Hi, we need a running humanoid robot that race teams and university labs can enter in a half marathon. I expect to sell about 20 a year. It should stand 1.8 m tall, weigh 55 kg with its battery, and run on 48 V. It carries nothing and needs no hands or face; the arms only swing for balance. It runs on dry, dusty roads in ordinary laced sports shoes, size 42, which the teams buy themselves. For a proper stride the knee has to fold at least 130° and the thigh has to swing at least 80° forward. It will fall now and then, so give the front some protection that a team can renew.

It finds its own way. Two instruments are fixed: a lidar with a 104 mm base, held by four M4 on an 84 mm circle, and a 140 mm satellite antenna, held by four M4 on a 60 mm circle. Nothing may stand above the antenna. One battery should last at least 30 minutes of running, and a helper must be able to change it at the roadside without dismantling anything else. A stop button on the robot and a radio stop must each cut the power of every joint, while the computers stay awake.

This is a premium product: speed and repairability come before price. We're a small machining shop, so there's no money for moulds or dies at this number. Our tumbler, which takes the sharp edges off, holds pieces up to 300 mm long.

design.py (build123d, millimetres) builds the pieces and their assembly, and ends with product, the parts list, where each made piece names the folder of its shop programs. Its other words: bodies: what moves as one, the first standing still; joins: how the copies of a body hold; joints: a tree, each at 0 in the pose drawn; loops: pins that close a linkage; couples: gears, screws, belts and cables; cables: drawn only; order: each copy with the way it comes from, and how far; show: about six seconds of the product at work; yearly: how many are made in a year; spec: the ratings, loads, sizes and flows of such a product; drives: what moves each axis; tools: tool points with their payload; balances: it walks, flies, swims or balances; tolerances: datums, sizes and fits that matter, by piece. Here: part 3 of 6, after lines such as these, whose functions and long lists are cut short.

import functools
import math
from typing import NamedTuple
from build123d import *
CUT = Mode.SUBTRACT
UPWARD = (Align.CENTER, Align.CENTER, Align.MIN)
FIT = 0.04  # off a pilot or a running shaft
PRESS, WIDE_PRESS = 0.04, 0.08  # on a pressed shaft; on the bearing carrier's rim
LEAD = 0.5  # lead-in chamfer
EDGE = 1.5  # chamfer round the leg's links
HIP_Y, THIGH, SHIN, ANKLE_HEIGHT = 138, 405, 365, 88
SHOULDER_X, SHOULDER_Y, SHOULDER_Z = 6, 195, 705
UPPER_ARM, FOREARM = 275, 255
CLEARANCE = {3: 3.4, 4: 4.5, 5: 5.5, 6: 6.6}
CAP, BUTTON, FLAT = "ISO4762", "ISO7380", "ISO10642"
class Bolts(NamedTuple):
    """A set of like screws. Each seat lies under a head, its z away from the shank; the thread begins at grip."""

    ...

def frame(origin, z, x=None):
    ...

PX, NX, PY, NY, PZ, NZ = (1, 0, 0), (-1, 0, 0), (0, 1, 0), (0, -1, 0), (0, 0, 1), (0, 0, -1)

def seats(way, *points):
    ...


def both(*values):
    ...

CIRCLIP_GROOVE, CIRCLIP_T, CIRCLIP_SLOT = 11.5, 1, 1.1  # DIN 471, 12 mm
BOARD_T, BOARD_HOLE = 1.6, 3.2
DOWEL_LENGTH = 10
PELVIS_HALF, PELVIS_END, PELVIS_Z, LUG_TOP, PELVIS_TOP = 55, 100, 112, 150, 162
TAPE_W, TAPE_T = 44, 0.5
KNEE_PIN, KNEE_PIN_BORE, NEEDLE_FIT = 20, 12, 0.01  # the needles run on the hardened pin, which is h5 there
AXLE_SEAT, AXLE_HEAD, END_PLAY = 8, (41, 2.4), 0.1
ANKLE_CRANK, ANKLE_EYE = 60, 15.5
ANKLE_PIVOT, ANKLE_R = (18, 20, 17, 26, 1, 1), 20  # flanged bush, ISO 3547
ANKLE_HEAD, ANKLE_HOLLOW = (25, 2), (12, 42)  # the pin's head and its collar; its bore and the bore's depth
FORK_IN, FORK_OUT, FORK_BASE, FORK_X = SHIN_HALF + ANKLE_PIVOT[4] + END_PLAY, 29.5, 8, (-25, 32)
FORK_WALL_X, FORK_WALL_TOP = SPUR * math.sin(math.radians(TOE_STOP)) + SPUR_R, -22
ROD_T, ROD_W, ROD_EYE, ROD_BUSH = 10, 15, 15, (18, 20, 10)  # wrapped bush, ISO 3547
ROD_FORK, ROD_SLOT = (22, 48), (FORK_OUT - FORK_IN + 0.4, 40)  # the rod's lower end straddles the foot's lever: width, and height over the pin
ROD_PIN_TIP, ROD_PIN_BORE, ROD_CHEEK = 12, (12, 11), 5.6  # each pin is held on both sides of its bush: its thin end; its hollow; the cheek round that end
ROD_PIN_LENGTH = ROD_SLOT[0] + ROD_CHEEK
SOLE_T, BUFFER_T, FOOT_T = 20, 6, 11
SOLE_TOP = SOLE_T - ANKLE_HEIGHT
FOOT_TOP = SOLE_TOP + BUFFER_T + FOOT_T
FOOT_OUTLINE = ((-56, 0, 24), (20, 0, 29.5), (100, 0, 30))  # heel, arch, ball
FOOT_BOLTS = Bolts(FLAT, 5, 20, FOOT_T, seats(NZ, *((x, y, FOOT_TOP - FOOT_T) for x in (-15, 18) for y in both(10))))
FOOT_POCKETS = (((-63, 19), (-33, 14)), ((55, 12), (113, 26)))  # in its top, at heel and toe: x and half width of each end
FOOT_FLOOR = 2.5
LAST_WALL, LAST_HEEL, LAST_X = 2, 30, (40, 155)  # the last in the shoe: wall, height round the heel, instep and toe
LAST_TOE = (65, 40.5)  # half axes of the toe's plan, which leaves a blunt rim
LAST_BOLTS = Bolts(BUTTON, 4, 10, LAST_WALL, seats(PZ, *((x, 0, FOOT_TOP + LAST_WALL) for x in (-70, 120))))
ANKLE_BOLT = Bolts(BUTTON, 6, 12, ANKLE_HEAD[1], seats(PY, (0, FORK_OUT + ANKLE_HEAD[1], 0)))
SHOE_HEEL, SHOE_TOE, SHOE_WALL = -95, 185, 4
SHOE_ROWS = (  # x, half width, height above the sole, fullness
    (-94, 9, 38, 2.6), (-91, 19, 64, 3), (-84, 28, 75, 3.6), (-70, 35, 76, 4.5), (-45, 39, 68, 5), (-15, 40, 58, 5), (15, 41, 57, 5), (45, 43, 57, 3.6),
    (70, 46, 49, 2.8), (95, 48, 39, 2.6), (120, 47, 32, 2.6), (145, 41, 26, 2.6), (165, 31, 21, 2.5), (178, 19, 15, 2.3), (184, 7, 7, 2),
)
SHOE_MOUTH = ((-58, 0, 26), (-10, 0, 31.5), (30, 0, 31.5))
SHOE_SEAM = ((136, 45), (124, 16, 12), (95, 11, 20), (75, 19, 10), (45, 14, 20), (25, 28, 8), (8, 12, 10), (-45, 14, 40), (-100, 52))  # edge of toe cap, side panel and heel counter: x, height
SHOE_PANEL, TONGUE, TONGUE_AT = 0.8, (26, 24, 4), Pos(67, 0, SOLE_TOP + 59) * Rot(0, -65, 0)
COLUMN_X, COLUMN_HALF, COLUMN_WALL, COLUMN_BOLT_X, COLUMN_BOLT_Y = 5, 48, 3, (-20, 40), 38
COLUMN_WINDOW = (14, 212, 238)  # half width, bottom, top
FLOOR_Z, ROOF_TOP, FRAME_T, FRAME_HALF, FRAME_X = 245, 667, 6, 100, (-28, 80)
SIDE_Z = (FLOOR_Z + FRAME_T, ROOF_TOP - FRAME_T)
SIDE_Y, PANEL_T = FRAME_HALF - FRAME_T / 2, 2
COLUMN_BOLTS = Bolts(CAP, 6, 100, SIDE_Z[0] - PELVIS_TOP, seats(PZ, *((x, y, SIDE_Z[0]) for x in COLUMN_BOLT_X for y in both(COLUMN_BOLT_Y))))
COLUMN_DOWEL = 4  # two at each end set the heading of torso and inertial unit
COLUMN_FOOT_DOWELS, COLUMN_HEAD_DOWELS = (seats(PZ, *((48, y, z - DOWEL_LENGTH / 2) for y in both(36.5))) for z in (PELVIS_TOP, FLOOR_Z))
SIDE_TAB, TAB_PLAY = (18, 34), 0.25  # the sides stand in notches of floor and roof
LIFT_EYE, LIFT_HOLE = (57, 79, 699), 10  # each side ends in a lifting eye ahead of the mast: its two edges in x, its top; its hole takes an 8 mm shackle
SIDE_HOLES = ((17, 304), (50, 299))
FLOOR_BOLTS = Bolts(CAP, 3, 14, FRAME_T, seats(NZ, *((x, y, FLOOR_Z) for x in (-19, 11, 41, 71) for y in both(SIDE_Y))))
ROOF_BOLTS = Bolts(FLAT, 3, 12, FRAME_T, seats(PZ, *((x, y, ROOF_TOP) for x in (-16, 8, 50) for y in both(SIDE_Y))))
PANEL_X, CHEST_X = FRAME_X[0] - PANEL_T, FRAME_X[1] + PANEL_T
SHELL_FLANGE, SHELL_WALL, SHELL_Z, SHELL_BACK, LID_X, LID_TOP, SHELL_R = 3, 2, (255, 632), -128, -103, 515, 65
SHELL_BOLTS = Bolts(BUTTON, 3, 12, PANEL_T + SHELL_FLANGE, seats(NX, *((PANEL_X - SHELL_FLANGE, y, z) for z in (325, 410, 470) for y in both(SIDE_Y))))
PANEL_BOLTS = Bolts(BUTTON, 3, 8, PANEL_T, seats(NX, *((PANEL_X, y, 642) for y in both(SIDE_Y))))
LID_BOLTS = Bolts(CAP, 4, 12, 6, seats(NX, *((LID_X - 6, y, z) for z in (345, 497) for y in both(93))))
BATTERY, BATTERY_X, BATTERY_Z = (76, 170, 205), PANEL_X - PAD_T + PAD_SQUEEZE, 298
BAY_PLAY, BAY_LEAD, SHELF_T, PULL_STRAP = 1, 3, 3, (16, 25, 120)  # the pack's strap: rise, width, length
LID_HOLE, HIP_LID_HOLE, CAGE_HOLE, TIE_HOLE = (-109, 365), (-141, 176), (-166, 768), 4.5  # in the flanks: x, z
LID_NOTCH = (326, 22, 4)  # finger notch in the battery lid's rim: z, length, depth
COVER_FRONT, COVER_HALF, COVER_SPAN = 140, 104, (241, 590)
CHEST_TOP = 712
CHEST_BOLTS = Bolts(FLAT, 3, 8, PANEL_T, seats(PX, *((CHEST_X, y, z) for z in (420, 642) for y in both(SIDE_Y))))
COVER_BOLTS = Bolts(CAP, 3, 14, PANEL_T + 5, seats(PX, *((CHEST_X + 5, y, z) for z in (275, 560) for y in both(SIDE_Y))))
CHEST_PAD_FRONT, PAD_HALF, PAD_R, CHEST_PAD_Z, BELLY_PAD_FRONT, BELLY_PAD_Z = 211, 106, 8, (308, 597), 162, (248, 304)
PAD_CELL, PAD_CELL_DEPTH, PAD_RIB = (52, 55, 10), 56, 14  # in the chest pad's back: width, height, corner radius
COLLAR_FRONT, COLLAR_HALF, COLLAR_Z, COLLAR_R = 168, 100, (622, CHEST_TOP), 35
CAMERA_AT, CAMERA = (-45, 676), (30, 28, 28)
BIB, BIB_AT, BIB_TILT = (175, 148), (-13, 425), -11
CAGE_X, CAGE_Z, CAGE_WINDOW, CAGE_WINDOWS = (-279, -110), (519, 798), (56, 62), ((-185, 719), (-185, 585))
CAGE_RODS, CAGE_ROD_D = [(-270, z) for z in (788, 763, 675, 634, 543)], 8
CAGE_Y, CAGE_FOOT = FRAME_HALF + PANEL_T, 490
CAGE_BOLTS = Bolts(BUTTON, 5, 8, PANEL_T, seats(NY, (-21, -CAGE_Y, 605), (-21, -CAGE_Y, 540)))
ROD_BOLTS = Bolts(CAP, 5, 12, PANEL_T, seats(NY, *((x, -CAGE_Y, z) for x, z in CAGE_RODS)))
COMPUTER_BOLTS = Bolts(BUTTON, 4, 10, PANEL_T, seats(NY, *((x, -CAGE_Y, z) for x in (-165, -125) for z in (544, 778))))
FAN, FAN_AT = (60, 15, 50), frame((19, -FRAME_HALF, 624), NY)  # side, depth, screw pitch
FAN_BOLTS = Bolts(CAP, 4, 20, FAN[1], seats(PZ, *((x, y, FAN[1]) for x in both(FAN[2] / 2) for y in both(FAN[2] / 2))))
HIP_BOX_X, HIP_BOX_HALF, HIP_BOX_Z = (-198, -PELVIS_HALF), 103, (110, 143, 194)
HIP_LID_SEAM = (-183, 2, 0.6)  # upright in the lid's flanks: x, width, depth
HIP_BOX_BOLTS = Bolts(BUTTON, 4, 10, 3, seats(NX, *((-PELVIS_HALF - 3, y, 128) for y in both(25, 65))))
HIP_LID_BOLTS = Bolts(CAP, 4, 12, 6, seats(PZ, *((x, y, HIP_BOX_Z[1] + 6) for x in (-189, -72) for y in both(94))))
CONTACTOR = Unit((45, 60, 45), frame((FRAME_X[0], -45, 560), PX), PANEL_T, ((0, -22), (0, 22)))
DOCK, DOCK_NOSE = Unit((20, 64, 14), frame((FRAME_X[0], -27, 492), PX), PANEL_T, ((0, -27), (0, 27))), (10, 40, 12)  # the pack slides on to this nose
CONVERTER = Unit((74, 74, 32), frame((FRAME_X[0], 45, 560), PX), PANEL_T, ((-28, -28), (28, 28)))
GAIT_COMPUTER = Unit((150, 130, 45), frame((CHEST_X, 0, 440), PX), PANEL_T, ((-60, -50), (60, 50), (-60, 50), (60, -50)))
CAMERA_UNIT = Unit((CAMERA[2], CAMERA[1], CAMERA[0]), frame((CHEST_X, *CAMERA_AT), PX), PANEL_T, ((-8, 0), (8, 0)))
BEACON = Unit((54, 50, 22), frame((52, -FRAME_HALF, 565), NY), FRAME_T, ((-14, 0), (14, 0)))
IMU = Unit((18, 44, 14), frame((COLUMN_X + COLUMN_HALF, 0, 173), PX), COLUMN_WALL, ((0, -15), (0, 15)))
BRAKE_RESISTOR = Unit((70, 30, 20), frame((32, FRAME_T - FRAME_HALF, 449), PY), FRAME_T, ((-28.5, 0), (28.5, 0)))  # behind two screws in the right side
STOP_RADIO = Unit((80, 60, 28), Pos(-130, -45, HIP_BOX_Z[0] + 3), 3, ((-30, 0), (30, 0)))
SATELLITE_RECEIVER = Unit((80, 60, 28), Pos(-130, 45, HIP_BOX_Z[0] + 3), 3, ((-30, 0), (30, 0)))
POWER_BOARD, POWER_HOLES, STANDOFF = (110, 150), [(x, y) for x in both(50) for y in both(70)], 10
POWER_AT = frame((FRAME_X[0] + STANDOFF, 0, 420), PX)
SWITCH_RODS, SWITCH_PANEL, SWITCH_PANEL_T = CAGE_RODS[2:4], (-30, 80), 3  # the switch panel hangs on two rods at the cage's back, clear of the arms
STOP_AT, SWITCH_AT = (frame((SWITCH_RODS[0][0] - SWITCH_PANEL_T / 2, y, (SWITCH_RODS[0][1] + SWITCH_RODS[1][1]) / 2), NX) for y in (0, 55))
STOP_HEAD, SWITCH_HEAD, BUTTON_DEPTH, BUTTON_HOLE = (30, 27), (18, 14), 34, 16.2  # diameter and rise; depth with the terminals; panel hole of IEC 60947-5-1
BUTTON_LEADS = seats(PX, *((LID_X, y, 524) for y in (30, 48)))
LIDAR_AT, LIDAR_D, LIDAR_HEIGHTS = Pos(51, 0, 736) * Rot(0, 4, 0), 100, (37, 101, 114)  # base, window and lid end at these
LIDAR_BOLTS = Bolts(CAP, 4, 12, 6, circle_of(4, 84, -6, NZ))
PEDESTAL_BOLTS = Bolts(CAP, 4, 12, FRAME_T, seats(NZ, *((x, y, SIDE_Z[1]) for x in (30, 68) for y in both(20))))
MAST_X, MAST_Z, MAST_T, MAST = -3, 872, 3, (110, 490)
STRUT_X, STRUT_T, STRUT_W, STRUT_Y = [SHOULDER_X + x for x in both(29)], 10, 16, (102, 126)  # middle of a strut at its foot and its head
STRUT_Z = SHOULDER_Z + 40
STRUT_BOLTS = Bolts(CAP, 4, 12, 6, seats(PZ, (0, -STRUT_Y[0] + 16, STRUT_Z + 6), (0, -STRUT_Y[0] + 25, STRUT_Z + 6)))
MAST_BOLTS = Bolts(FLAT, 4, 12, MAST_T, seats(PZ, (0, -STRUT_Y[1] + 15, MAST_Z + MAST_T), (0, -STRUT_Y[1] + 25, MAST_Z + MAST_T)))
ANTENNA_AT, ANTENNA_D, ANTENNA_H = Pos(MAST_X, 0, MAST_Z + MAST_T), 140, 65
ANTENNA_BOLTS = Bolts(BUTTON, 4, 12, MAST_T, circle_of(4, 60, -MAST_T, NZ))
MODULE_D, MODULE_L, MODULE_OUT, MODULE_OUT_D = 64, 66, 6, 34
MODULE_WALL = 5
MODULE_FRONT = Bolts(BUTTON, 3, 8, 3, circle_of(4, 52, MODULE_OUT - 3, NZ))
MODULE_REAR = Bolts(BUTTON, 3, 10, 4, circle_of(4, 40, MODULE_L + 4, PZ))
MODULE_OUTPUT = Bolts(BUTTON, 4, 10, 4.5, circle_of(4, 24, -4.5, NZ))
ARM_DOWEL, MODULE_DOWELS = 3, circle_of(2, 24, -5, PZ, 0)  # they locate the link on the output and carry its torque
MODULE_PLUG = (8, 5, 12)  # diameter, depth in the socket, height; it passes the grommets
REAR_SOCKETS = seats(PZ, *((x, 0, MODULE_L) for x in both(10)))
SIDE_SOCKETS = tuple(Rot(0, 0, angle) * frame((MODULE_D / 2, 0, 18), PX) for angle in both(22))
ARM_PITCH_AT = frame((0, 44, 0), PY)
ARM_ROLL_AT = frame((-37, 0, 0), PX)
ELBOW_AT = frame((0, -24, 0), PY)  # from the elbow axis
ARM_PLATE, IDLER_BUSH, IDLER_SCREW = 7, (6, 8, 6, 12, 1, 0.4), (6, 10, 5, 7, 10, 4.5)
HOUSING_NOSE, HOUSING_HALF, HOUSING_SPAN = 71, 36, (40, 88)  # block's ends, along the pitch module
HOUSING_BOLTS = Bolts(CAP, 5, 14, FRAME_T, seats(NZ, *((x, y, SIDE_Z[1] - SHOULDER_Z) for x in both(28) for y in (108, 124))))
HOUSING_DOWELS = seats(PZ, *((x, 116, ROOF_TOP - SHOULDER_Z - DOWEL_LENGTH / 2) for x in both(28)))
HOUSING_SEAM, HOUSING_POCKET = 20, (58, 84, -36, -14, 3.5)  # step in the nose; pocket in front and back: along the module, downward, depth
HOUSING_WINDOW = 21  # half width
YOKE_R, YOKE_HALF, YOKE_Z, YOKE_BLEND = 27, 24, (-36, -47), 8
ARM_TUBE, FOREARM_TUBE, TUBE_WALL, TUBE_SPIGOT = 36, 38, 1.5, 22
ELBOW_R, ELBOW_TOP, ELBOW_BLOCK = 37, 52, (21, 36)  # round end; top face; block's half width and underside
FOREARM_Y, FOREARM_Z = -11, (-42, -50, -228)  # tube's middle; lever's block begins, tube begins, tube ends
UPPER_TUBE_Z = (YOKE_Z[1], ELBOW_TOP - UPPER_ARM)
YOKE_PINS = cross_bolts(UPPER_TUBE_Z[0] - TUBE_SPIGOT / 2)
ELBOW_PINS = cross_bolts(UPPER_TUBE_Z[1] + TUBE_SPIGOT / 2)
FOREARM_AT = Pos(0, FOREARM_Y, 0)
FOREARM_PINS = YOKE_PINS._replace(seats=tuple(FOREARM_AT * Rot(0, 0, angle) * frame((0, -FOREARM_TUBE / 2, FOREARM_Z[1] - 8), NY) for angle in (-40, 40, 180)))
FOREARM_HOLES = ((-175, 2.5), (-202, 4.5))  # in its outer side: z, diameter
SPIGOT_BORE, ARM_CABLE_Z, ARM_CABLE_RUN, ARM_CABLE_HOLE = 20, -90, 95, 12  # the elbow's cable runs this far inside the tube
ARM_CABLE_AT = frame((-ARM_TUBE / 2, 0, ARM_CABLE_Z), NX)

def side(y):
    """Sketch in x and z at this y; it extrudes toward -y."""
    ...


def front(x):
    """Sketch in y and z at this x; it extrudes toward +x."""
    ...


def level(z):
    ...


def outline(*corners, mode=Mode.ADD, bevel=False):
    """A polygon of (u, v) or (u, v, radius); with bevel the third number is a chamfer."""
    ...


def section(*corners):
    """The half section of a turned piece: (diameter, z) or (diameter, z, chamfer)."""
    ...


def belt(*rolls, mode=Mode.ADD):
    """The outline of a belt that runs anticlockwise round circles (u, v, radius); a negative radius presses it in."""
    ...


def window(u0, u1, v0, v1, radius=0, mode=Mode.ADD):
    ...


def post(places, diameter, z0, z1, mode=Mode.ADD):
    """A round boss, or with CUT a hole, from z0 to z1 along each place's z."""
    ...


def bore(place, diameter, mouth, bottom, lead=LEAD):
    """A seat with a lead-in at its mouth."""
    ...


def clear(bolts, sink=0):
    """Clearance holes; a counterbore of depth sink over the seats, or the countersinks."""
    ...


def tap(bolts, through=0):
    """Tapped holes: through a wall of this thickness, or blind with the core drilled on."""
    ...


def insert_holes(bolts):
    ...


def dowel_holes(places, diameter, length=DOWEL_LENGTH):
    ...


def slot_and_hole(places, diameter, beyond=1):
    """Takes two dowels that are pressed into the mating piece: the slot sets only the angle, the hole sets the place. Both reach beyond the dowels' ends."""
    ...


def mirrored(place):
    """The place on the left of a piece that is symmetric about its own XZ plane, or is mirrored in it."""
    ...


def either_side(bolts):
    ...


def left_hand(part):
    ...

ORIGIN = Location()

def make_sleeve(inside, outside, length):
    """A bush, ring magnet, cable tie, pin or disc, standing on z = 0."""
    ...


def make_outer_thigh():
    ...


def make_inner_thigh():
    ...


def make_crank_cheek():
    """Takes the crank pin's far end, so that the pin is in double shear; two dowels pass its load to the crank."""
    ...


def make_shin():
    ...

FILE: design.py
def make_rod_pin():
    """Its thick end is pressed into one cheek; the other cheek lies on its thin end, between the shoulder at z = 0 and a circlip."""
    seat, journal, tip, (hollow, depth) = ROD_BUSH[0] + PRESS, ROD_BUSH[0] - FIT, ROD_PIN_TIP - NEEDLE_FIT, ROD_PIN_BORE
    groove, land = ROD_CHEEK + END_PLAY, ROD_CHEEK + END_PLAY + CIRCLIP_SLOT
    with BuildPart() as pin:
        with BuildSketch(Plane.XZ):
            section(
                (0, depth - ROD_PIN_LENGTH), (hollow, depth - ROD_PIN_LENGTH), (hollow, -ROD_PIN_LENGTH), (seat, -ROD_PIN_LENGTH, LEAD), (seat, -ROD_SLOT[0] - 0.2), (journal, -ROD_SLOT[0]), (journal, 0, LEAD),
                (tip, 0), (tip, groove), (CIRCLIP_GROOVE, groove), (CIRCLIP_GROOVE, land), (tip, land), (tip, land + 1.5, 0.3), (0, land + 1.5),
            )
        revolve(axis=Axis.Z)
    return pin.part


def make_ankle_fork():
    """Serves both feet: the inner lever takes the rod's bush."""
    back, toe = FORK_X
    with BuildPart() as fork:
        with BuildSketch(side(FORK_OUT)):
            belt((0, 0, 16), (back + 2, FOOT_TOP + 2, 2), (toe - 2, FOOT_TOP + 2, 2), (toe + 14, -27, -14), (ANKLE_CRANK, 0, ANKLE_EYE))
        extrude(amount=2 * FORK_OUT)
        with BuildSketch(level(FOOT_TOP + FORK_BASE)):
            window(2 * back, FORK_WALL_X, -FORK_IN, FORK_IN, 8.5)
        extrude(amount=80, mode=CUT)
        with BuildSketch(level(FORK_WALL_TOP)):
            window(2 * back, 2 * ANKLE_CRANK, -FORK_IN, FORK_IN)
        extrude(amount=80, mode=CUT)
        for way in (PY, NY):
            bore(frame((0, 0, 0), way), ANKLE_PIVOT[0], FORK_OUT, 0)
            bore(frame((ANKLE_CRANK, 0, 0), way), ROD_BUSH[1], FORK_OUT, 0)
        post(frame((3, 0, -27), PY), 20, FORK_OUT, -FORK_OUT, CUT)
        tap(FOOT_BOLTS, through=FORK_BASE)
    return fork.part


ANKLE_PIN_AT = frame((0, 0, 0), PY)


def make_ankle_pin():
    """Passes through both cheeks of the fork: pressed into the first, ground for the bushes and the second."""
    (head, height), journal, (hollow, depth) = ANKLE_HEAD, ANKLE_PIVOT[0], ANKLE_HOLLOW
    end = -FORK_OUT - height
    with BuildPart() as pin:
        with BuildSketch(Plane.XZ):
            section(
                (0, end + depth), (hollow, end + depth), (hollow, end), (head, end, LEAD), (head, -FORK_OUT), (journal + PRESS, -FORK_OUT), (journal + PRESS, -FORK_IN - 0.2),
                (journal - FIT, -FORK_IN), (journal - FIT, FORK_OUT, LEAD), (0, FORK_OUT),
            )
        revolve(axis=Axis.Z)
        tap(ANKLE_BOLT.at(ANKLE_PIN_AT.inverse()))
    return pin.part


def make_ankle_collar():
    """Only keeps the pin in."""
    return make_sleeve(CLEARANCE[ANKLE_BOLT.d], *ANKLE_HEAD)


def foot_outline():
    heel, arch, ball = FOOT_OUTLINE
    belt(heel, arch, ball, arch)


def make_foot_plate():
    """Milled all round. It is solid where it leaves the fork, and its pockets widen as the bending falls."""
    with BuildPart() as plate:
        with BuildSketch(level(FOOT_TOP)):
            foot_outline()
        extrude(amount=-FOOT_T)
        with BuildSketch(level(FOOT_TOP)):
            for (x0, half0), (x1, half1) in FOOT_POCKETS:
                outline((x0, -half0, 6.5), (x1, -half1, 6.5), (x1, half1, 6.5), (x0, half0, 6.5))
        extrude(amount=FOOT_FLOOR - FOOT_T, mode=CUT)
        clear(FOOT_BOLTS)
        tap(LAST_BOLTS, through=FOOT_T)
    return plate.part


def make_foot_buffer():
    with BuildPart() as buffer:
        with BuildSketch(level(SOLE_TOP)):
            foot_outline()
        extrude(amount=BUFFER_T)
    return buffer.part


def shoe_last(inset):
    """The shoe's form above its sole, or with an inset the room in it."""
    rows = SHOE_ROWS[2:-2] if inset > 0 else SHOE_ROWS
    wires = []
    for x, half, height, fullness in rows:
        turns = [math.pi * (k / 16 - 0.04 * math.sin(k * math.pi / 4)) for k in range(17)]
        points = [
            Vector(x, (half - inset) * math.copysign(abs(math.cos(t)) ** (2 / fullness), math.cos(t)), SOLE_TOP + (height - inset) * abs(math.sin(t)) ** (2 / fullness) * (0 < k < 16))
            for k, t in enumerate(turns)
        ]
        wires.append(Wire([Edge.make_spline(points), Edge.make_line(points[-1], points[0])]))
    return Solid.make_loft(wires)


def make_foot_last():
    """Fills heel, instep and toe of the shoe, so that the laces hold it on the foot"""
    instep, toe = LAST_X
    with BuildPart() as hollow:
        add(shoe_last(SHOE_WALL + LAST_WALL + 0.3))
        with BuildSketch(side(60)):
            window(SHOE_ROWS[2][0] + LAST_WALL, toe - 15, FOOT_TOP + LAST_WALL, 20)
        extrude(amount=120, mode=Mode.INTERSECT)
    with BuildPart() as last:
        add(Pos(0, 0, -0.5) * shoe_last(SHOE_WALL))
        with BuildSketch(side(60)):
            outline((SHOE_HEEL, FOOT_TOP), (SHOE_TOE, FOOT_TOP), (SHOE_TOE, 0), (instep, 0), (instep, SOLE_TOP + LAST_HEEL, 8), (SHOE_HEEL, SOLE_TOP + LAST_HEEL))
        extrude(amount=120, mode=Mode.INTERSECT)
        with BuildSketch(level(SOLE_TOP)):
            length, half = LAST_TOE
            window(SHOE_HEEL, toe - length, -half, half)
            with Locations((toe - length, 0)):
                Ellipse(length, half)
        extrude(amount=-SOLE_TOP, mode=Mode.INTERSECT)
        add(hollow.part, mode=CUT)
        with BuildSketch(level(FOOT_TOP)):
            window(FORK_X[0] - 0.3, FORK_X[1] + 0.3, -FORK_OUT - 0.3, FORK_OUT + 0.3)
            window(instep + 10, 110, -24, 24, 10)
        extrude(amount=LAST_WALL, mode=CUT)
        clear(LAST_BOLTS, sink=40)
    return last.part


def make_shoe_upper():
    heel, middle, throat = SHOE_MOUTH
    with BuildSketch(side(60).shift_origin((0, 60, SOLE_TOP))) as panels:
        outline((SHOE_SEAM[-1][0], -1), (SHOE_TOE + 1, -1), (SHOE_TOE + 1, SHOE_SEAM[0][1]), *SHOE_SEAM)
    with BuildPart() as vamp:
        add(shoe_last(0))
        extrude(panels.sketch, amount=120, mode=CUT)
    with BuildPart() as upper:
        add(shoe_last(-SHOE_PANEL))
        extrude(panels.sketch, amount=120, mode=Mode.INTERSECT)
        add(vamp.part)
        for x, height in ((68, 50), (79, 45.5), (90, 41), (101, 37)):  # laces
            with Locations(frame((x, 0, SOLE_TOP + height - 0.5), PY)):
                Cylinder(2.5, 34)
        add(Pos(0, 0, -0.5) * shoe_last(SHOE_WALL), mode=CUT)
        with BuildSketch(level(SOLE_TOP + 20)):
            belt(heel, middle, throat, middle)
        extrude(amount=80, mode=CUT)
        with BuildSketch(Plane(TONGUE_AT)):
            RectangleRounded(*TONGUE[:2], 8)
        extrude(amount=-TONGUE[2])
    return upper.part


def sole_outline():
    edge = [(x, half + 2) for x, half, _, _ in SHOE_ROWS[1:-1]]
    points = [(SHOE_HEEL - 2, 0), *edge, (SHOE_TOE + 1, 0), *((x, -y) for x, y in reversed(edge))]
    face = Face(Wire([Edge.make_spline([Vector(*point) for point in points], periodic=True)]))
    add(face if face.normal_at().Z > 0 else -face)


def sole_layer(low, high):
    """Part of the sole between two heights at the heel; both rise toward the toe."""
    with BuildPart() as layer:
        with BuildSketch(level(-ANKLE_HEIGHT)):
            sole_outline()
        extrude(amount=SOLE_T)
        with BuildSketch(side(60)):
            under, over = low - ANKLE_HEIGHT, high - ANKLE_HEIGHT
            outline((-120, under), (125, under, 250), (215, under + 14), (215, over + 14), (125, over, 250), (-120, over))
        extrude(amount=120, mode=Mode.INTERSECT)
    return layer.part


def make_midsole():
    return sole_layer(7, SOLE_T + 5)


def make_outsole():
    return sole_layer(0, 7)


def make_left_outer_thigh():
    return left_hand(make_outer_thigh())


def make_left_inner_thigh():
    return left_hand(make_inner_thigh())


def make_left_crank_cheek():
    return left_hand(make_crank_cheek())


def make_left_shin():
    return left_hand(make_shin())

# ---- Torso
def make_waist_column():
    half, inner = COLUMN_HALF, COLUMN_HALF - COLUMN_WALL
    with BuildPart() as column:
        with BuildSketch(level(PELVIS_TOP)):
            with Locations((COLUMN_X, 0)):
                RectangleRounded(2 * half, 2 * half, 10)
            (rear, fore), boss = COLUMN_BOLT_X, COLUMN_BOLT_Y - 6
            edge = [(COLUMN_X + inner, boss, 5.5), (fore - 6, boss, 5), (fore - 6, inner, 5.5), (rear + 6, inner, 5.5), (rear + 6, boss, 5), (rear - 6, boss, 5), (rear - 6, inner, 5.5), (COLUMN_X - inner, inner, 7)]
            outline(*edge, *((x, -y, radius) for x, y, radius in reversed(edge)), mode=CUT)
        extrude(amount=FLOOR_Z - PELVIS_TOP)
        post(COLUMN_BOLTS.seats, 7.5, 0, -COLUMN_BOLTS.grip, CUT)
        for dowels in (COLUMN_FOOT_DOWELS, COLUMN_HEAD_DOWELS):
            slot_and_hole(dowels, COLUMN_DOWEL)
        with BuildSketch(side(half)):  # the yaw drives' cables leave at the sides
            window(COLUMN_X - COLUMN_WINDOW[0], COLUMN_X + COLUMN_WINDOW[0], *COLUMN_WINDOW[1:], 7)
        extrude(amount=2 * half, mode=CUT)
        with BuildSketch(front(COLUMN_X - half)):  # the hip box's leave at the back
            window(-16, 16, 205, 235, 7)
        extrude(amount=COLUMN_WALL, mode=CUT)
        with BuildSketch(front(COLUMN_X + 30)):
            with Locations((-17, 214), (17, 214)):
                SlotOverall(50, 7, rotation=90)
        extrude(amount=30, mode=CUT)
        clear(IMU.bolts._replace(kind=BUTTON).at(IMU.at))
    return column.part


def tab_notches():
    for y in both(FRAME_HALF):
        window(SIDE_TAB[0] - TAB_PLAY, SIDE_TAB[1] + TAB_PLAY, y - FRAME_T - TAB_PLAY, y + FRAME_T + TAB_PLAY, mode=CUT)


def make_torso_floor():
    with BuildPart() as floor:
        with BuildSketch(level(FLOOR_Z)):
            window(*FRAME_X, -FRAME_HALF, FRAME_HALF, 2)
            window(-18, 44, -29, 29, 10, CUT)  # the only one, since the floor also bears a caught fall
            tab_notches()
        extrude(amount=FRAME_T)
        clear(COLUMN_BOLTS)
        clear(FLOOR_BOLTS)
        post(COLUMN_HEAD_DOWELS, COLUMN_DOWEL, 0, DOWEL_LENGTH + FRAME_T, CUT)
    return floor.part


def make_torso_side():
    """Serves on both sides."""
    low, high = SIDE_Z
    with BuildPart() as plate:
        with BuildSketch(side(FRAME_T - FRAME_HALF)):
            window(*FRAME_X, low, high)
            window(*SIDE_TAB, FLOOR_Z + 0.5, ROOF_TOP - 0.5, 1)
            back, fore, top = LIFT_EYE
            outline((back, high - 5), (fore, high - 5), (fore, top, 10), (back, top, 10))
            with Locations(((back + fore) / 2, top - (fore - back) / 2)):
                Circle(LIFT_HOLE / 2, mode=CUT)
            window(-10, 62, low + 18, low + 42, 6, CUT)
            window(-14, 66, 310, 430, 8, CUT)
            with Locations(*SIDE_HOLES):
                Circle(TIE_HOLE / 2, mode=CUT)
            window(-12, 66, 484, 532, 8, CUT)
            window(-10, 20, 544, 584, 8, CUT)
            window(52, 68, 598, 646, 7, CUT)
            with Locations((FAN_AT.position.X, FAN_AT.position.Z)):
                Circle(FAN[0] / 2 - 3, mode=CUT)
        extrude(amount=FRAME_T)
        for bolts in (FLOOR_BOLTS, ROOF_BOLTS, SHELL_BOLTS, PANEL_BOLTS, CHEST_BOLTS, COVER_BOLTS):
            tap(bolts.only(*range(0, len(bolts.seats), 2)))
        tap(CAGE_BOLTS, through=FRAME_T)
        tap(FAN_BOLTS.at(FAN_AT), through=FRAME_T)
        for unit in (BEACON, BRAKE_RESISTOR):
            clear(unit.bolts._replace(kind=BUTTON).at(unit.at))
    return plate.part


SHOULDER_AT = Pos(SHOULDER_X, -SHOULDER_Y, SHOULDER_Z)


def make_torso_roof():
    with BuildPart() as roof:
        with BuildSketch(level(SIDE_Z[1])):
            window(PANEL_X, FRAME_X[1], -FRAME_HALF - 2, FRAME_HALF + 2, 1)
            window(-20, 18, -56, 56, 10, CUT)
            for y in both(60):
                window(48, 72, y - 26, y + 26, 8, CUT)
            for y in both(FRAME_HALF):  # the lifting eyes pass the front corners
                window(LIFT_EYE[0] - TAB_PLAY, FRAME_X[1] + 1, y - FRAME_T - TAB_PLAY, y + FRAME_T + TAB_PLAY, mode=CUT)
            tab_notches()
        extrude(amount=FRAME_T)
        clear(ROOF_BOLTS)
        clear(PEDESTAL_BOLTS)
        clear(either_side(HOUSING_BOLTS.at(SHOULDER_AT)))
        for place in HOUSING_DOWELS:
            dowel_holes([SHOULDER_AT * place, mirrored(SHOULDER_AT * place)], ARM_DOWEL)
    return roof.part


STANDOFF_BOLTS = Bolts(FLAT, 3, 6, PANEL_T, seats(NZ, *((x, y, -STANDOFF - PANEL_T) for x, y in POWER_HOLES)))
POWER_BOLTS = Bolts(BUTTON, 3, 6, BOARD_T, seats(PZ, *((x, y, BOARD_T) for x, y in POWER_HOLES)))


def make_back_panel():
    with BuildPart() as panel:
        with BuildSketch(front(PANEL_X)):
            window(-CAGE_Y, CAGE_Y, FLOOR_Z, SIDE_Z[1], 3)
            for y in both(CAGE_Y):  # the cage plates pass here
                window(y - PANEL_T - 0.5, y + PANEL_T + 0.5, CAGE_FOOT - 2, 620, 1, CUT)
            window(-60, 60, 612, 653, 8, CUT)  # computer's cables
            with Locations((DOCK.at.position.Y, DOCK.at.position.Z)):
                RectangleRounded(DOCK_NOSE[1] + 1, DOCK_NOSE[0] + 1, 3, mode=CUT)
            window(14, 78, 484, 520, 8, CUT)
            window(-78, 78, 268, 352, 10, CUT)
            window(-55, 55, 385, 455, 10, CUT)
        extrude(amount=PANEL_T)
        clear(SHELL_BOLTS)
        clear(PANEL_BOLTS)
        clear(STANDOFF_BOLTS.at(POWER_AT))
        for unit in (DOCK, CONTACTOR, CONVERTER):
            clear(unit.bolts.at(unit.at))
    return panel.part


def make_chest_panel():
    with BuildPart() as panel:
        with BuildSketch(front(FRAME_X[1])):
            window(-FRAME_HALF - 2, FRAME_HALF + 2, FLOOR_Z, CHEST_TOP, 3)
            window(-80, 80, 265, 355, 10, CUT)
            window(-41, 41, 372, 508, 10, CUT)
            for sign in (-1, 1):
                with Locations((sign * 77, 440)):
                    SlotOverall(140, 18, rotation=90, mode=CUT)
                with Locations((sign * 44, 642)):
                    SlotOverall(72, 28, mode=CUT)
            window(-80, 80, 524, 582, 10, CUT)
            with Locations(CAMERA_AT):
                Circle(3, mode=CUT)
        extrude(amount=PANEL_T)
        clear(CHEST_BOLTS)
        clear(COVER_BOLTS)
        for unit in (GAIT_COMPUTER, CAMERA_UNIT):
            clear(unit.bolts.at(unit.at))
    return panel.part


def back_form(inset, front_x):
    """The rounded form that the battery shell and its lid are cut from."""
    with BuildPart() as form:
        with BuildSketch(side(CAGE_Y - inset)):
            outline((front_x, SHELL_Z[0] + inset), (SHELL_BACK + inset, SHELL_Z[0] + inset, SHELL_R - inset), (SHELL_BACK + inset, SHELL_Z[1] - inset), (front_x, SHELL_Z[1] - inset))
        extrude(amount=2 * (CAGE_Y - inset))
        rim = [edge for edge in form.edges() if abs(edge.center().Y) > 1 and edge.center().X < front_x - 1 and edge.center().Z < SHELL_Z[1] - 10]
        fillet(rim, 12 - inset)
    return form.part


def make_battery_shell():
    top, half = BATTERY_Z + BATTERY[2] + BAY_PLAY, BATTERY[1] / 2 + BAY_PLAY
    with BuildPart() as room:
        add(back_form(SHELL_WALL, PANEL_X - SHELL_FLANGE))
        with BuildSketch(front(SHELL_BACK)):  # shelves, and the walls behind the cage plates
            window(-CAGE_Y, CAGE_Y, BATTERY_Z - SHELF_T, BATTERY_Z)
            window(-CAGE_Y, CAGE_Y, top, top + SHELF_T)
            for y in both(CAGE_Y):
                window(y - 2 * SHELL_WALL, y + 2 * SHELL_WALL, CAGE_FOOT - 4, SHELL_Z[1])
        extrude(amount=PANEL_X - SHELL_BACK, mode=CUT)
        with BuildSketch(side(CAGE_Y)):  # back wall, above and below the bay
            window(SHELL_BACK, LID_X + SHELL_WALL, top, SHELL_Z[1])
            window(SHELL_BACK, LID_X + SHELL_WALL, SHELL_Z[0], BATTERY_Z)
        extrude(amount=2 * CAGE_Y, mode=CUT)
        with BuildSketch(front(SHELL_BACK)):  # bosses for the lid, which also guide the pack
            for seat in LID_BOLTS.seats:
                y, z = seat.position.Y, seat.position.Z
                window(math.copysign(half, y), math.copysign(CAGE_Y, y), z - 7, z + 7)
        extrude(amount=LID_X + 14 - SHELL_BACK, mode=CUT)
    with BuildPart() as shell:
        add(back_form(0, PANEL_X))
        with BuildSketch(side(CAGE_Y)):
            window(SHELL_BACK - 1, LID_X, SHELL_Z[0] - 1, SHELL_Z[1] + 1)
        extrude(amount=2 * CAGE_Y, mode=CUT)
        for y in (CAGE_Y, -FRAME_HALF):  # the cage plates lie in a step
            with BuildSketch(side(y)):
                window(SHELL_BACK, 0, CAGE_FOOT - 2, SHELL_Z[1] + 1)
            extrude(amount=PANEL_T, mode=CUT)
        add(room.part, mode=CUT)
        with BuildSketch(front(PANEL_X)):
            window(-half, half, BATTERY_Z, top)
            window(-half, half, top + 6, SHELL_Z[1] - 6, 4)
            window(-half, half, SHELL_Z[0] + 6, BATTERY_Z - 6, 4)
        extrude(amount=-SHELL_FLANGE, mode=CUT)
        with BuildSketch(front(LID_X)):  # lead-in on shelves and bosses
            window(-half - BAY_LEAD, half + BAY_LEAD, BATTERY_Z - BAY_LEAD, top + BAY_LEAD)
        extrude(amount=BAY_LEAD, taper=45, mode=CUT)
        post(BUTTON_LEADS, 10, 0, SHELL_WALL, CUT)
        clear(SHELL_BOLTS, sink=80)
        insert_holes(LID_BOLTS)
    return shell.part


def make_battery_lid():
    with BuildPart() as room:
        add(back_form(SHELL_WALL, LID_X + SHELL_R + 30))
        with BuildSketch(front(SHELL_BACK)):  # top wall and screw bosses
            window(-CAGE_Y, CAGE_Y, LID_TOP - SHELL_WALL, SHELL_Z[1])
            for seat in LID_BOLTS.seats:
                y, z = seat.position.Y, seat.position.Z
                window(y - 7.7, y + 7.7, z - 6, z + 6)
        extrude(amount=LID_X - SHELL_BACK, mode=CUT)
        with BuildSketch(front(SHELL_BACK)):  # ribs bear on the pack
            for y in both(20, 60):
                window(y - 1, y + 1, SHELL_Z[0] + SHELL_R + 5, LID_TOP)
        extrude(amount=BATTERY_X - BATTERY[0] - SHELL_BACK, mode=CUT)
    with BuildPart() as lid:
        add(back_form(0, PANEL_X))
        with BuildSketch(side(CAGE_Y)):
            window(SHELL_BACK - 1, LID_X, SHELL_Z[0] - 1, LID_TOP)
        extrude(amount=2 * CAGE_Y, mode=Mode.INTERSECT)
        add(room.part, mode=CUT)
        clear(LID_BOLTS, sink=30)
        post(frame((LID_HOLE[0], 0, LID_HOLE[1]), PY), TIE_HOLE, -CAGE_Y, CAGE_Y, CUT)
        z, length, depth = LID_NOTCH
        for y in (CAGE_Y, SHELL_WALL - CAGE_Y):
            with BuildSketch(side(y)):
                with Locations((LID_X, z)):
                    Ellipse(depth, length / 2)
            extrude(amount=SHELL_WALL, mode=CUT)
    return lid.part


def make_chest_cover():
    low, high = COVER_SPAN
    with BuildPart() as cover:
        with BuildSketch(front(CHEST_X)):
            window(-COVER_HALF, COVER_HALF, low, high, 8)
        extrude(amount=COVER_FRONT - CHEST_X)
        with BuildSketch(front(CHEST_X)):
            window(-COVER_HALF + SHELL_WALL, COVER_HALF - SHELL_WALL, low + SHELL_WALL, high - SHELL_WALL, 6)
            with Locations(*((seat.position.Y, seat.position.Z) for seat in COVER_BOLTS.seats)):
                Circle(7, mode=CUT)
        extrude(amount=COVER_FRONT - SHELL_WALL - CHEST_X, mode=CUT)
        clear(COVER_BOLTS, sink=60)
        with BuildSketch(front(COVER_FRONT)):  # windows behind the chest pad
            with Locations((0, sum(CHEST_PAD_Z) / 2)), GridLocations(60, 64, 3, 4):
                RectangleRounded(46, 50, 8)
        extrude(amount=-SHELL_WALL, mode=CUT)
        post(seats(NZ, *((112, y, low) for y in range(-75, 76, 30))), 7, 0, -SHELL_WALL, CUT)  # air holes
        post(seats(NY, (116, -COVER_HALF, 253)) + seats(PY, (116, COVER_HALF, 253)), 6, 0, -SHELL_WALL, CUT)
    return cover.part


def foam_pad(back, face, half, span, radius):
    with BuildPart() as pad:
        with BuildSketch(level(span[0])):
            outline((back, -half), (face, -half, radius), (face, half, radius), (back, half))
        extrude(amount=span[1] - span[0])
    return pad.part


def cushion(face, span):
    """A pad on the chest cover, rounded on all four front edges."""
    with BuildPart() as pad:
        with BuildSketch(front(COVER_FRONT)):
            window(-PAD_HALF, PAD_HALF, *span)
        extrude(amount=face - COVER_FRONT)
        fillet(pad.faces().sort_by(Axis.X)[-1].edges(), PAD_R)
    return pad.part


def make_chest_pad():
    with BuildPart() as pad:
        add(cushion(CHEST_PAD_FRONT, CHEST_PAD_Z))
        with BuildSketch(front(COVER_FRONT)):  # the ribs between the cells stand on the cover's ribs
            with Locations((0, sum(CHEST_PAD_Z) / 2)), GridLocations(PAD_CELL[0] + PAD_RIB, PAD_CELL[1] + PAD_RIB, 3, 4):
                RectangleRounded(*PAD_CELL)
        extrude(amount=PAD_CELL_DEPTH, mode=CUT)
    return pad.part


def make_belly_pad():
    return cushion(BELLY_PAD_FRONT, BELLY_PAD_Z)


def make_neck_pad():
    with BuildPart() as pad:
        add(foam_pad(CHEST_X, COLLAR_FRONT - 4, COLLAR_HALF - 2, (CHEST_PAD_Z[1], COLLAR_Z[0]), COLLAR_R))
    return pad.part


def make_collar_pad():
    with BuildPart() as pad:
        add(foam_pad(CHEST_X, COLLAR_FRONT, COLLAR_HALF, COLLAR_Z, COLLAR_R))
        with BuildSketch(side(COLLAR_HALF)):  # the top slopes down to the front
            outline((120, CHEST_TOP), (COLLAR_FRONT, CHEST_TOP - 16), (COLLAR_FRONT, CHEST_TOP))
        extrude(amount=2 * COLLAR_HALF, mode=CUT)
        with BuildSketch(front(CHEST_X)):
            with Locations(CAMERA_AT):
                RectangleRounded(CAMERA[1] + 8, CAMERA[2] + 6, 8.5)
        extrude(amount=COLLAR_FRONT, mode=CUT)
    return pad.part


def band(edge, *strips):
    """Tape round a half outline (x, y, radius) and its mirror image, cut to strips that are drawn in x and z."""
    with BuildPart() as tape:
        with BuildSketch(level(FLOOR_Z)):
            for t, mode in ((TAPE_T, Mode.ADD), (0, CUT)):
                half = [(x + math.copysign(t, x) * bool(radius), y + t, radius and radius + t) for x, y, radius in edge]
                outline(*half, *((x, -y, radius) for x, y, radius in reversed(half)), mode=mode)
        extrude(amount=CHEST_TOP)
        with BuildSketch(side(PAD_HALF + 5)):
            for strip in strips:
                outline(*strip)
        extrude(amount=2 * PAD_HALF + 10, mode=Mode.INTERSECT)
    return tape.part


def strip(x0, z0, x1, z1, width=TAPE_W):
    return (x0, z0 - width / 2), (x1, z1 - width / 2), (x1, z1 + width / 2), (x0, z0 + width / 2)


def make_upper_strap():
    """It ends on the shell, and leaves the battery lid free."""
    edge = [(LID_X + 1, CAGE_Y, 0), (FRAME_X[0], CAGE_Y, 0), (CHEST_X, COVER_HALF + 0.6, 0), (COVER_FRONT, PAD_HALF, 0), (CHEST_PAD_FRONT, PAD_HALF, PAD_R)]
    return band(edge, strip(SHELL_BACK - 2, 476, CHEST_PAD_FRONT + 2, 526))


def make_lower_strap():
    edge = [(FRAME_X[0] + 4, FRAME_HALF, 0), (0, FRAME_HALF, 0), (FRAME_X[1], COVER_HALF + 0.6, 0), (COVER_FRONT, PAD_HALF, 0), (CHEST_PAD_FRONT, PAD_HALF, PAD_R)]
    return band(edge, strip(FRAME_X[0], 345, CHEST_PAD_FRONT + 2, 414), strip(FRAME_X[0], 332, COVER_FRONT + 8, 332, 50))


def make_collar_tape():
    """One side's red tape, from the chest panel round the collar's corner."""
    with BuildPart() as tape:
        add(band([(CHEST_X + 1, COLLAR_HALF, 0), (COLLAR_FRONT, COLLAR_HALF, COLLAR_R)], strip(CHEST_X, 664, COLLAR_FRONT + 2, 658, 62)))
        with BuildSketch(level(FLOOR_Z)):
            window(0, COLLAR_FRONT + 5, COLLAR_R - COLLAR_HALF, 2 * COLLAR_HALF)
        extrude(amount=CHEST_TOP, mode=CUT)
    return tape.part


def make_bib():
    with BuildPart() as bib:
        with BuildSketch(front(CHEST_PAD_FRONT + TAPE_T)):
            with Locations(BIB_AT):
                Rectangle(*BIB, rotation=BIB_TILT)
        extrude(amount=0.3)
    return bib.part


def make_cage_plate():
    (back, fore), (low, high) = CAGE_X, CAGE_Z
    with BuildPart() as plate:
        with BuildSketch(side(-FRAME_HALF)):
            outline((back, low, 2), (fore + 10, low, 5), (fore + 10, CAGE_FOOT, 3), (-13, CAGE_FOOT, 3), (-13, 615, 3), (-48, 617, 20), (-70, 634, 20), (fore + 6, 634, 5), (fore + 6, high, 5), (back, high, 2))
            with Locations(*CAGE_WINDOWS):
                RectangleRounded(*CAGE_WINDOW, 2, mode=CUT)
            with Locations(CAGE_HOLE):
                Circle(4, mode=CUT)
        extrude(amount=PANEL_T)
        for bolts in (CAGE_BOLTS, ROD_BOLTS, COMPUTER_BOLTS):
            clear(bolts)
    return plate.part


CAGE_ROD_AT = frame((0, -FRAME_HALF, 0), PY)


def make_cage_rod():
    with BuildPart() as rod:
        with BuildSketch(Plane.XZ):
            section((0, 0), (CAGE_ROD_D, 0, LEAD), (CAGE_ROD_D, 2 * FRAME_HALF, LEAD), (0, 2 * FRAME_HALF))
        revolve(axis=Axis.Z)
        tap(ROD_BOLTS._replace(seats=seats(NZ, (0, 0, -PANEL_T)) + seats(PZ, (0, 0, 2 * FRAME_HALF + PANEL_T))))
    return rod.part


def make_switch_panel():
    """Two of the cage's rods pass through its sleeves."""
    (x, high), (_, low) = SWITCH_RODS
    rods = [Pos(x, 0, z) * CAGE_ROD_AT for z in (high, low)]
    with BuildPart() as panel:
        with BuildSketch(front(x - SWITCH_PANEL_T / 2)):
            window(*SWITCH_PANEL, low, high)
        extrude(amount=SWITCH_PANEL_T)
        post(rods, CAGE_ROD_D + 3.4, 0.1, 2 * FRAME_HALF - 0.1)
        post(rods, CAGE_ROD_D + 0.4, 0, 2 * FRAME_HALF, CUT)
        post([STOP_AT, SWITCH_AT], BUTTON_HOLE, 0, -SWITCH_PANEL_T, CUT)
    return panel.part


def hip_box_half(z0, z1, hollow):
    back, fore = HIP_BOX_X
    with BuildPart() as half:
        with BuildSketch(level(z0)):
            outline((back, -HIP_BOX_HALF, 8), (fore, -HIP_BOX_HALF, 8), (fore, HIP_BOX_HALF, 8), (back, HIP_BOX_HALF, 8))
        extrude(amount=z1 - z0)
        chamfer(half.faces().sort_by(Axis.Z)[0].edges() + half.faces().sort_by(Axis.Z)[-1].edges(), 1)
        with BuildSketch(level(hollow[0])):
            window(back + SHELL_WALL, fore - 3, SHELL_WALL - HIP_BOX_HALF, HIP_BOX_HALF - SHELL_WALL, 6)
            with Locations(*((seat.position.X, seat.position.Y) for seat in HIP_LID_BOLTS.seats)):
                Circle(7, mode=CUT)
        extrude(amount=hollow[1] - hollow[0], mode=CUT)
    return half.part


def make_hip_box():
    low, seam, _ = HIP_BOX_Z
    with BuildPart() as box:
        add(hip_box_half(low, seam, (low + 3, seam)))
        clear(HIP_BOX_BOLTS)
        post([Pos(0, seat.position.Y, seat.position.Z) * frame((HIP_BOX_X[0], 0, 0), NX) for seat in HIP_BOX_BOLTS.seats], 8, 0, -3, CUT)  # for the key
        insert_holes(HIP_LID_BOLTS)
        for unit in (STOP_RADIO, SATELLITE_RECEIVER):
            clear(unit.bolts.at(unit.at))
    return box.part


def make_hip_box_lid():
    _, seam, top = HIP_BOX_Z
    with BuildPart() as lid:
        add(hip_box_half(seam, top, (seam, top - SHELL_WALL)))
        clear(HIP_LID_BOLTS, sink=60)
        post(frame((HIP_LID_HOLE[0], 0, HIP_LID_HOLE[1]), PY), TIE_HOLE, -HIP_BOX_HALF, HIP_BOX_HALF, CUT)
        post(Pos(-75, 0, top), 22, 0, -SHELL_WALL, CUT)  # cables
        x, width, depth = HIP_LID_SEAM
        with Locations(*((x, y, seam) for y in both(HIP_BOX_HALF))):
            Box(width, 2 * depth, top - seam, align=UPWARD, mode=CUT)
    return lid.part


# ---- Mast
def make_lidar_pedestal():
    with BuildPart() as pedestal:
        with BuildSketch(level(ROOF_TOP)):
            window(22, 76, -27, 27, 6)
        extrude(amount=80)
        post(LIDAR_AT, 2 * LIDAR_D, 0, 30, CUT)
        post(LIDAR_AT, LIDAR_D - 4, -6, 0)
        with BuildSketch(level(ROOF_TOP)):
            window(36, 62, -23, 23, 4)
            window(26, 72, -13, 13, 4)
        extrude(amount=80, mode=CUT)
        clear(LIDAR_BOLTS.at(LIDAR_AT), sink=5)
        insert_holes(PEDESTAL_BOLTS)
    return pedestal.part


def make_strut():
    (foot, head), half = STRUT_Y, STRUT_W / 2
    with BuildPart() as strut:
        with BuildSketch(front(-STRUT_T / 2)):
            outline(
                (-foot - half, STRUT_Z), (-foot + 31, STRUT_Z), (-foot + 31, STRUT_Z + 6), (-foot + half - 2, STRUT_Z + 6, 3),
                (-head + half + 3, MAST_Z - 10, 4), (-head + 31, MAST_Z - 10), (-head + 31, MAST_Z), (-head - half, MAST_Z),
            )
        extrude(amount=STRUT_T)
        clear(STRUT_BOLTS)
        tap(MAST_BOLTS, through=10)
        post(seats(PX, *((0, -foot + (foot - head) * t, STRUT_Z + (MAST_Z - STRUT_Z) * t) for t in (0.42, 0.85))), 5.5, -STRUT_T / 2, STRUT_T / 2, CUT)  # for cable ties
    return strut.part


def make_mast_plate():
    width, length = MAST
    with BuildPart() as plate:
        with BuildSketch(level(MAST_Z)):
            with Locations((MAST_X, 0)):
                SlotOverall(length, width, rotation=90)
            for y in both((length - width) / 2):  # seats for two more antennas
                with Locations((MAST_X, y)):
                    Circle(12, mode=CUT)
                    with PolarLocations(32, 4, 45):
                        Circle(4, mode=CUT)
            for y in both(66):
                window(MAST_X - 32, MAST_X + 32, y - 25, y + 25, 10, CUT)
            for y in both(128):
                window(MAST_X - 13, MAST_X + 13, y - 27, y + 27, 10, CUT)
        extrude(amount=MAST_T)
        post(ANTENNA_AT, 18, 0, -MAST_T, CUT)
        clear(ANTENNA_BOLTS.at(ANTENNA_AT))
        for x in STRUT_X:
            clear(either_side(MAST_BOLTS.at(Pos(x, 0, 0))))
    return plate.part


# ---- Arms
def make_shoulder_housing():
    """Drawn in the pitch module's frame: +y points down to the torso's roof."""
    start, end = HOUSING_SPAN
    to_here, base = ARM_PITCH_AT.inverse(), SHOULDER_Z - ROOF_TOP
    with BuildPart() as housing:
        post(ORIGIN, HOUSING_NOSE - 2, MODULE_OUT - MODULE_WALL, start)
        post(ORIGIN, HOUSING_NOSE, HOUSING_SEAM, start)
        chamfer(housing.edges().sort_by(Axis.Z)[0], EDGE)
        with BuildSketch(level(start)):
            outline((-HOUSING_HALF, base), (-HOUSING_HALF, SHOULDER_Z - STRUT_Z, 2), (HOUSING_HALF, SHOULDER_Z - STRUT_Z, 2), (HOUSING_HALF, base))
        extrude(amount=end - start)
        bore(ORIGIN, MODULE_D + 0.5, end, MODULE_OUT)
        post(ORIGIN, MODULE_OUT_D + 2, 0, MODULE_OUT, CUT)
        clear(MODULE_FRONT, sink=2)
        tap(HOUSING_BOLTS.at(to_here))
        slot_and_hole([to_here * place for place in HOUSING_DOWELS], ARM_DOWEL)
        near, far, high, low, depth = HOUSING_POCKET
        for x in both(HOUSING_HALF):
            with BuildSketch(front(x)):
                window(high, low, near, far, 4.5)
            extrude(amount=depth, both=True, mode=CUT)
        with BuildSketch(side(base)):  # through top and bottom, between the screws
            window(-HOUSING_WINDOW, HOUSING_WINDOW, start + 6, end - 6, 6.5)
        extrude(amount=STRUT_Z - ROOF_TOP, mode=CUT)
        for x in STRUT_X:
            tap(STRUT_BOLTS.at(to_here * SHOULDER_AT.inverse() * Pos(x, 0, 0)))
    return housing.part


IDLER_AT = ARM_ROLL_AT * Pos(0, 0, MODULE_L + ARM_PLATE)
IDLER_BOLT = Bolts(CAP, IDLER_SCREW[2], IDLER_SCREW[3], 0, (IDLER_AT,))


def on_module(place):
    """A link's screw and dowel holes on an arm module's output."""
    clear(MODULE_OUTPUT.at(place), sink=3)
    slot_and_hole([place * dowel for dowel in MODULE_DOWELS], ARM_DOWEL, beyond=ARM_PLATE / 2)


def make_shoulder_bracket():
    """An angle from the pitch module's output to the back of the roll module."""
    y, x = ARM_PITCH_AT.position.Y, ARM_ROLL_AT.position.X + MODULE_L
    with BuildPart() as bracket:
        with BuildSketch(side(y)):
            window(0, x + ARM_PLATE, -YOKE_R, YOKE_R)
            Circle(YOKE_R)
        extrude(amount=ARM_PLATE)
        with BuildSketch(front(x)):
            window(0, y, -YOKE_R, YOKE_R)
            Circle(YOKE_R)
        extrude(amount=ARM_PLATE)
        on_module(ARM_PITCH_AT)
        clear(MODULE_REAR.at(ARM_ROLL_AT), sink=4)
        tap(IDLER_BOLT, through=ARM_PLATE)
    return bracket.part


def make_shoulder_yoke():
    back, fore = ARM_ROLL_AT.position.X, IDLER_AT.position.X + 2
    inner, under = YOKE_Z
    with BuildPart() as yoke:
        with BuildSketch(front(back - ARM_PLATE)):
            belt((0, 0, YOKE_R), (3 - YOKE_HALF, under + 3, 3), (YOKE_HALF - 3, under + 3, 3))
        extrude(amount=fore - back + 2 * ARM_PLATE)
        with BuildSketch(side(YOKE_R)):
            window(back - ARM_PLATE, fore + ARM_PLATE, under, 3 * YOKE_R, YOKE_BLEND)
            window(back, fore, inner, 2 * YOKE_R, 6.5, CUT)
        extrude(amount=2 * YOKE_R, mode=Mode.INTERSECT)
        post(ORIGIN, ARM_TUBE - 2 * TUBE_WALL - 0.2, under, under - TUBE_SPIGOT)
        chamfer(yoke.edges().sort_by(Axis.Z)[0], LEAD)
        post(ORIGIN, SPIGOT_BORE, inner, under - TUBE_SPIGOT, CUT)
        on_module(ARM_ROLL_AT)
        bore(IDLER_AT, IDLER_BUSH[1], 2 + ARM_PLATE, 2)
        tap(YOKE_PINS, through=10)
    return yoke.part


def arm_tube(diameter, y, span, *pins):
    with BuildPart() as tube:
        post(Pos(0, y, 0), diameter, *span)
        post(Pos(0, y, 0), diameter - 2 * TUBE_WALL, *span, CUT)
        for bolts in pins:
            post(bolts.seats, CLEARANCE[bolts.d], 0, -2 * TUBE_WALL, CUT)
    return tube.part


def make_upper_arm():
    with BuildPart() as tube:
        add(arm_tube(ARM_TUBE, 0, UPPER_TUBE_Z, YOKE_PINS, ELBOW_PINS))
        post([ARM_CABLE_AT, Pos(0, 0, -ARM_CABLE_RUN) * ARM_CABLE_AT], ARM_CABLE_HOLE, 0, -4, CUT)  # the elbow's cable enters and leaves
    return tube.part


def make_elbow_bracket():
    """Drawn about the elbow axis."""
    face, (half, under) = ELBOW_AT.position.Y + MODULE_OUT, ELBOW_BLOCK
    with BuildPart() as bracket:
        with BuildSketch(side(face)):
            belt((0, 0, ELBOW_R), (half - 4, ELBOW_TOP - 4, 4), (4 - half, ELBOW_TOP - 4, 4))
        extrude(amount=MODULE_WALL)
        with BuildSketch(side(half)):
            window(-half, half, under, ELBOW_TOP)
        extrude(amount=half - face)
        post(ORIGIN, ARM_TUBE - 2 * TUBE_WALL - 0.2, ELBOW_TOP, ELBOW_TOP + TUBE_SPIGOT)
        chamfer(bracket.edges().sort_by(Axis.Z)[-1], LEAD)
        post(ORIGIN, SPIGOT_BORE, under, ELBOW_TOP + TUBE_SPIGOT, CUT)
        post(ELBOW_AT, MODULE_OUT_D + 2, 0, MODULE_OUT, CUT)
        clear(MODULE_FRONT.at(ELBOW_AT), sink=2)
        tap(ELBOW_PINS.at(Pos(0, 0, UPPER_ARM)), through=10)
    return bracket.part

def make_forearm_lever():
    face, half = ELBOW_AT.position.Y, FOREARM_TUBE / 2
    block, tube, _ = FOREARM_Z
    with BuildPart() as lever:
        with BuildSketch(side(face)):
            window(-half, half, tube, 0)
            Circle(half)
        extrude(amount=ARM_PLATE)
        with BuildSketch(level(tube)):
            outline((-half, face - ARM_PLATE), (half, face - ARM_PLATE), (half, FOREARM_Y + half, 18), (-half, FOREARM_Y + half, 18))
        extrude(amount=block - tube)
        post(Pos(0, FOREARM_Y, 0), FOREARM_TUBE - 2 * TUBE_WALL - 0.2, tube, tube - TUBE_SPIGOT)
        chamfer(lever.edges().sort_by(Axis.Z)[0], LEAD)
        post(Pos(0, FOREARM_Y, 0), SPIGOT_BORE, block, tube - TUBE_SPIGOT, CUT)
        on_module(ELBOW_AT)
        tap(FOREARM_PINS, through=10)
    return lever.part


def make_forearm():
    with BuildPart() as tube:
        add(arm_tube(FOREARM_TUBE, FOREARM_Y, FOREARM_Z[1:], FOREARM_PINS))
        for z, diameter in FOREARM_HOLES:
            post(FOREARM_AT * frame((0, 0, z), NY), diameter, 0, FOREARM_TUBE, CUT)
    return tube.part


def make_arm_tip():
    plug, length = FOREARM_TUBE - 2 * TUBE_WALL - 0.3, FOREARM + FOREARM_Z[2]
    with BuildPart() as tip:
        with BuildSketch(Plane.XZ):
            section((plug - 6, 15), (plug, 15, 1), (plug, 0), (FOREARM_TUBE, 0), (FOREARM_TUBE, -6, 1.5), (24, -8), (9, -length, 2), (0, -length), (0, -14), (plug - 6, 0))
        revolve(axis=Axis.Z)
    return tip.part


# ---- Bought units of the arms and the torso
def make_module_case():
    with BuildPart() as case:
        with BuildSketch(Plane.XZ):
            section((MODULE_OUT_D + 0.2, MODULE_OUT), (MODULE_D, MODULE_OUT, 1), (MODULE_D, MODULE_L, 2), (0, MODULE_L), (0, 18), (MODULE_OUT_D + 0.2, 18))
        revolve(axis=Axis.Z)
        tap(MODULE_FRONT)
        tap(MODULE_REAR)
        post(REAR_SOCKETS + SIDE_SOCKETS, MODULE_PLUG[0], 0, -MODULE_PLUG[1], CUT)
    return case.part


def make_module_output():
    with BuildPart() as output:
        post(ORIGIN, MODULE_OUT_D, 0, 17.9)
        tap(MODULE_OUTPUT)
        post(MODULE_DOWELS, ARM_DOWEL, 0, DOWEL_LENGTH, CUT)
    return output.part


def make_module_plug():
    diameter, depth, height = MODULE_PLUG
    with BuildPart() as plug:
        with BuildSketch(Plane.XZ):
            section((0, -depth), (diameter, -depth, LEAD), (diameter, height, 1), (0, height))
        revolve(axis=Axis.Z)
    return plug.part
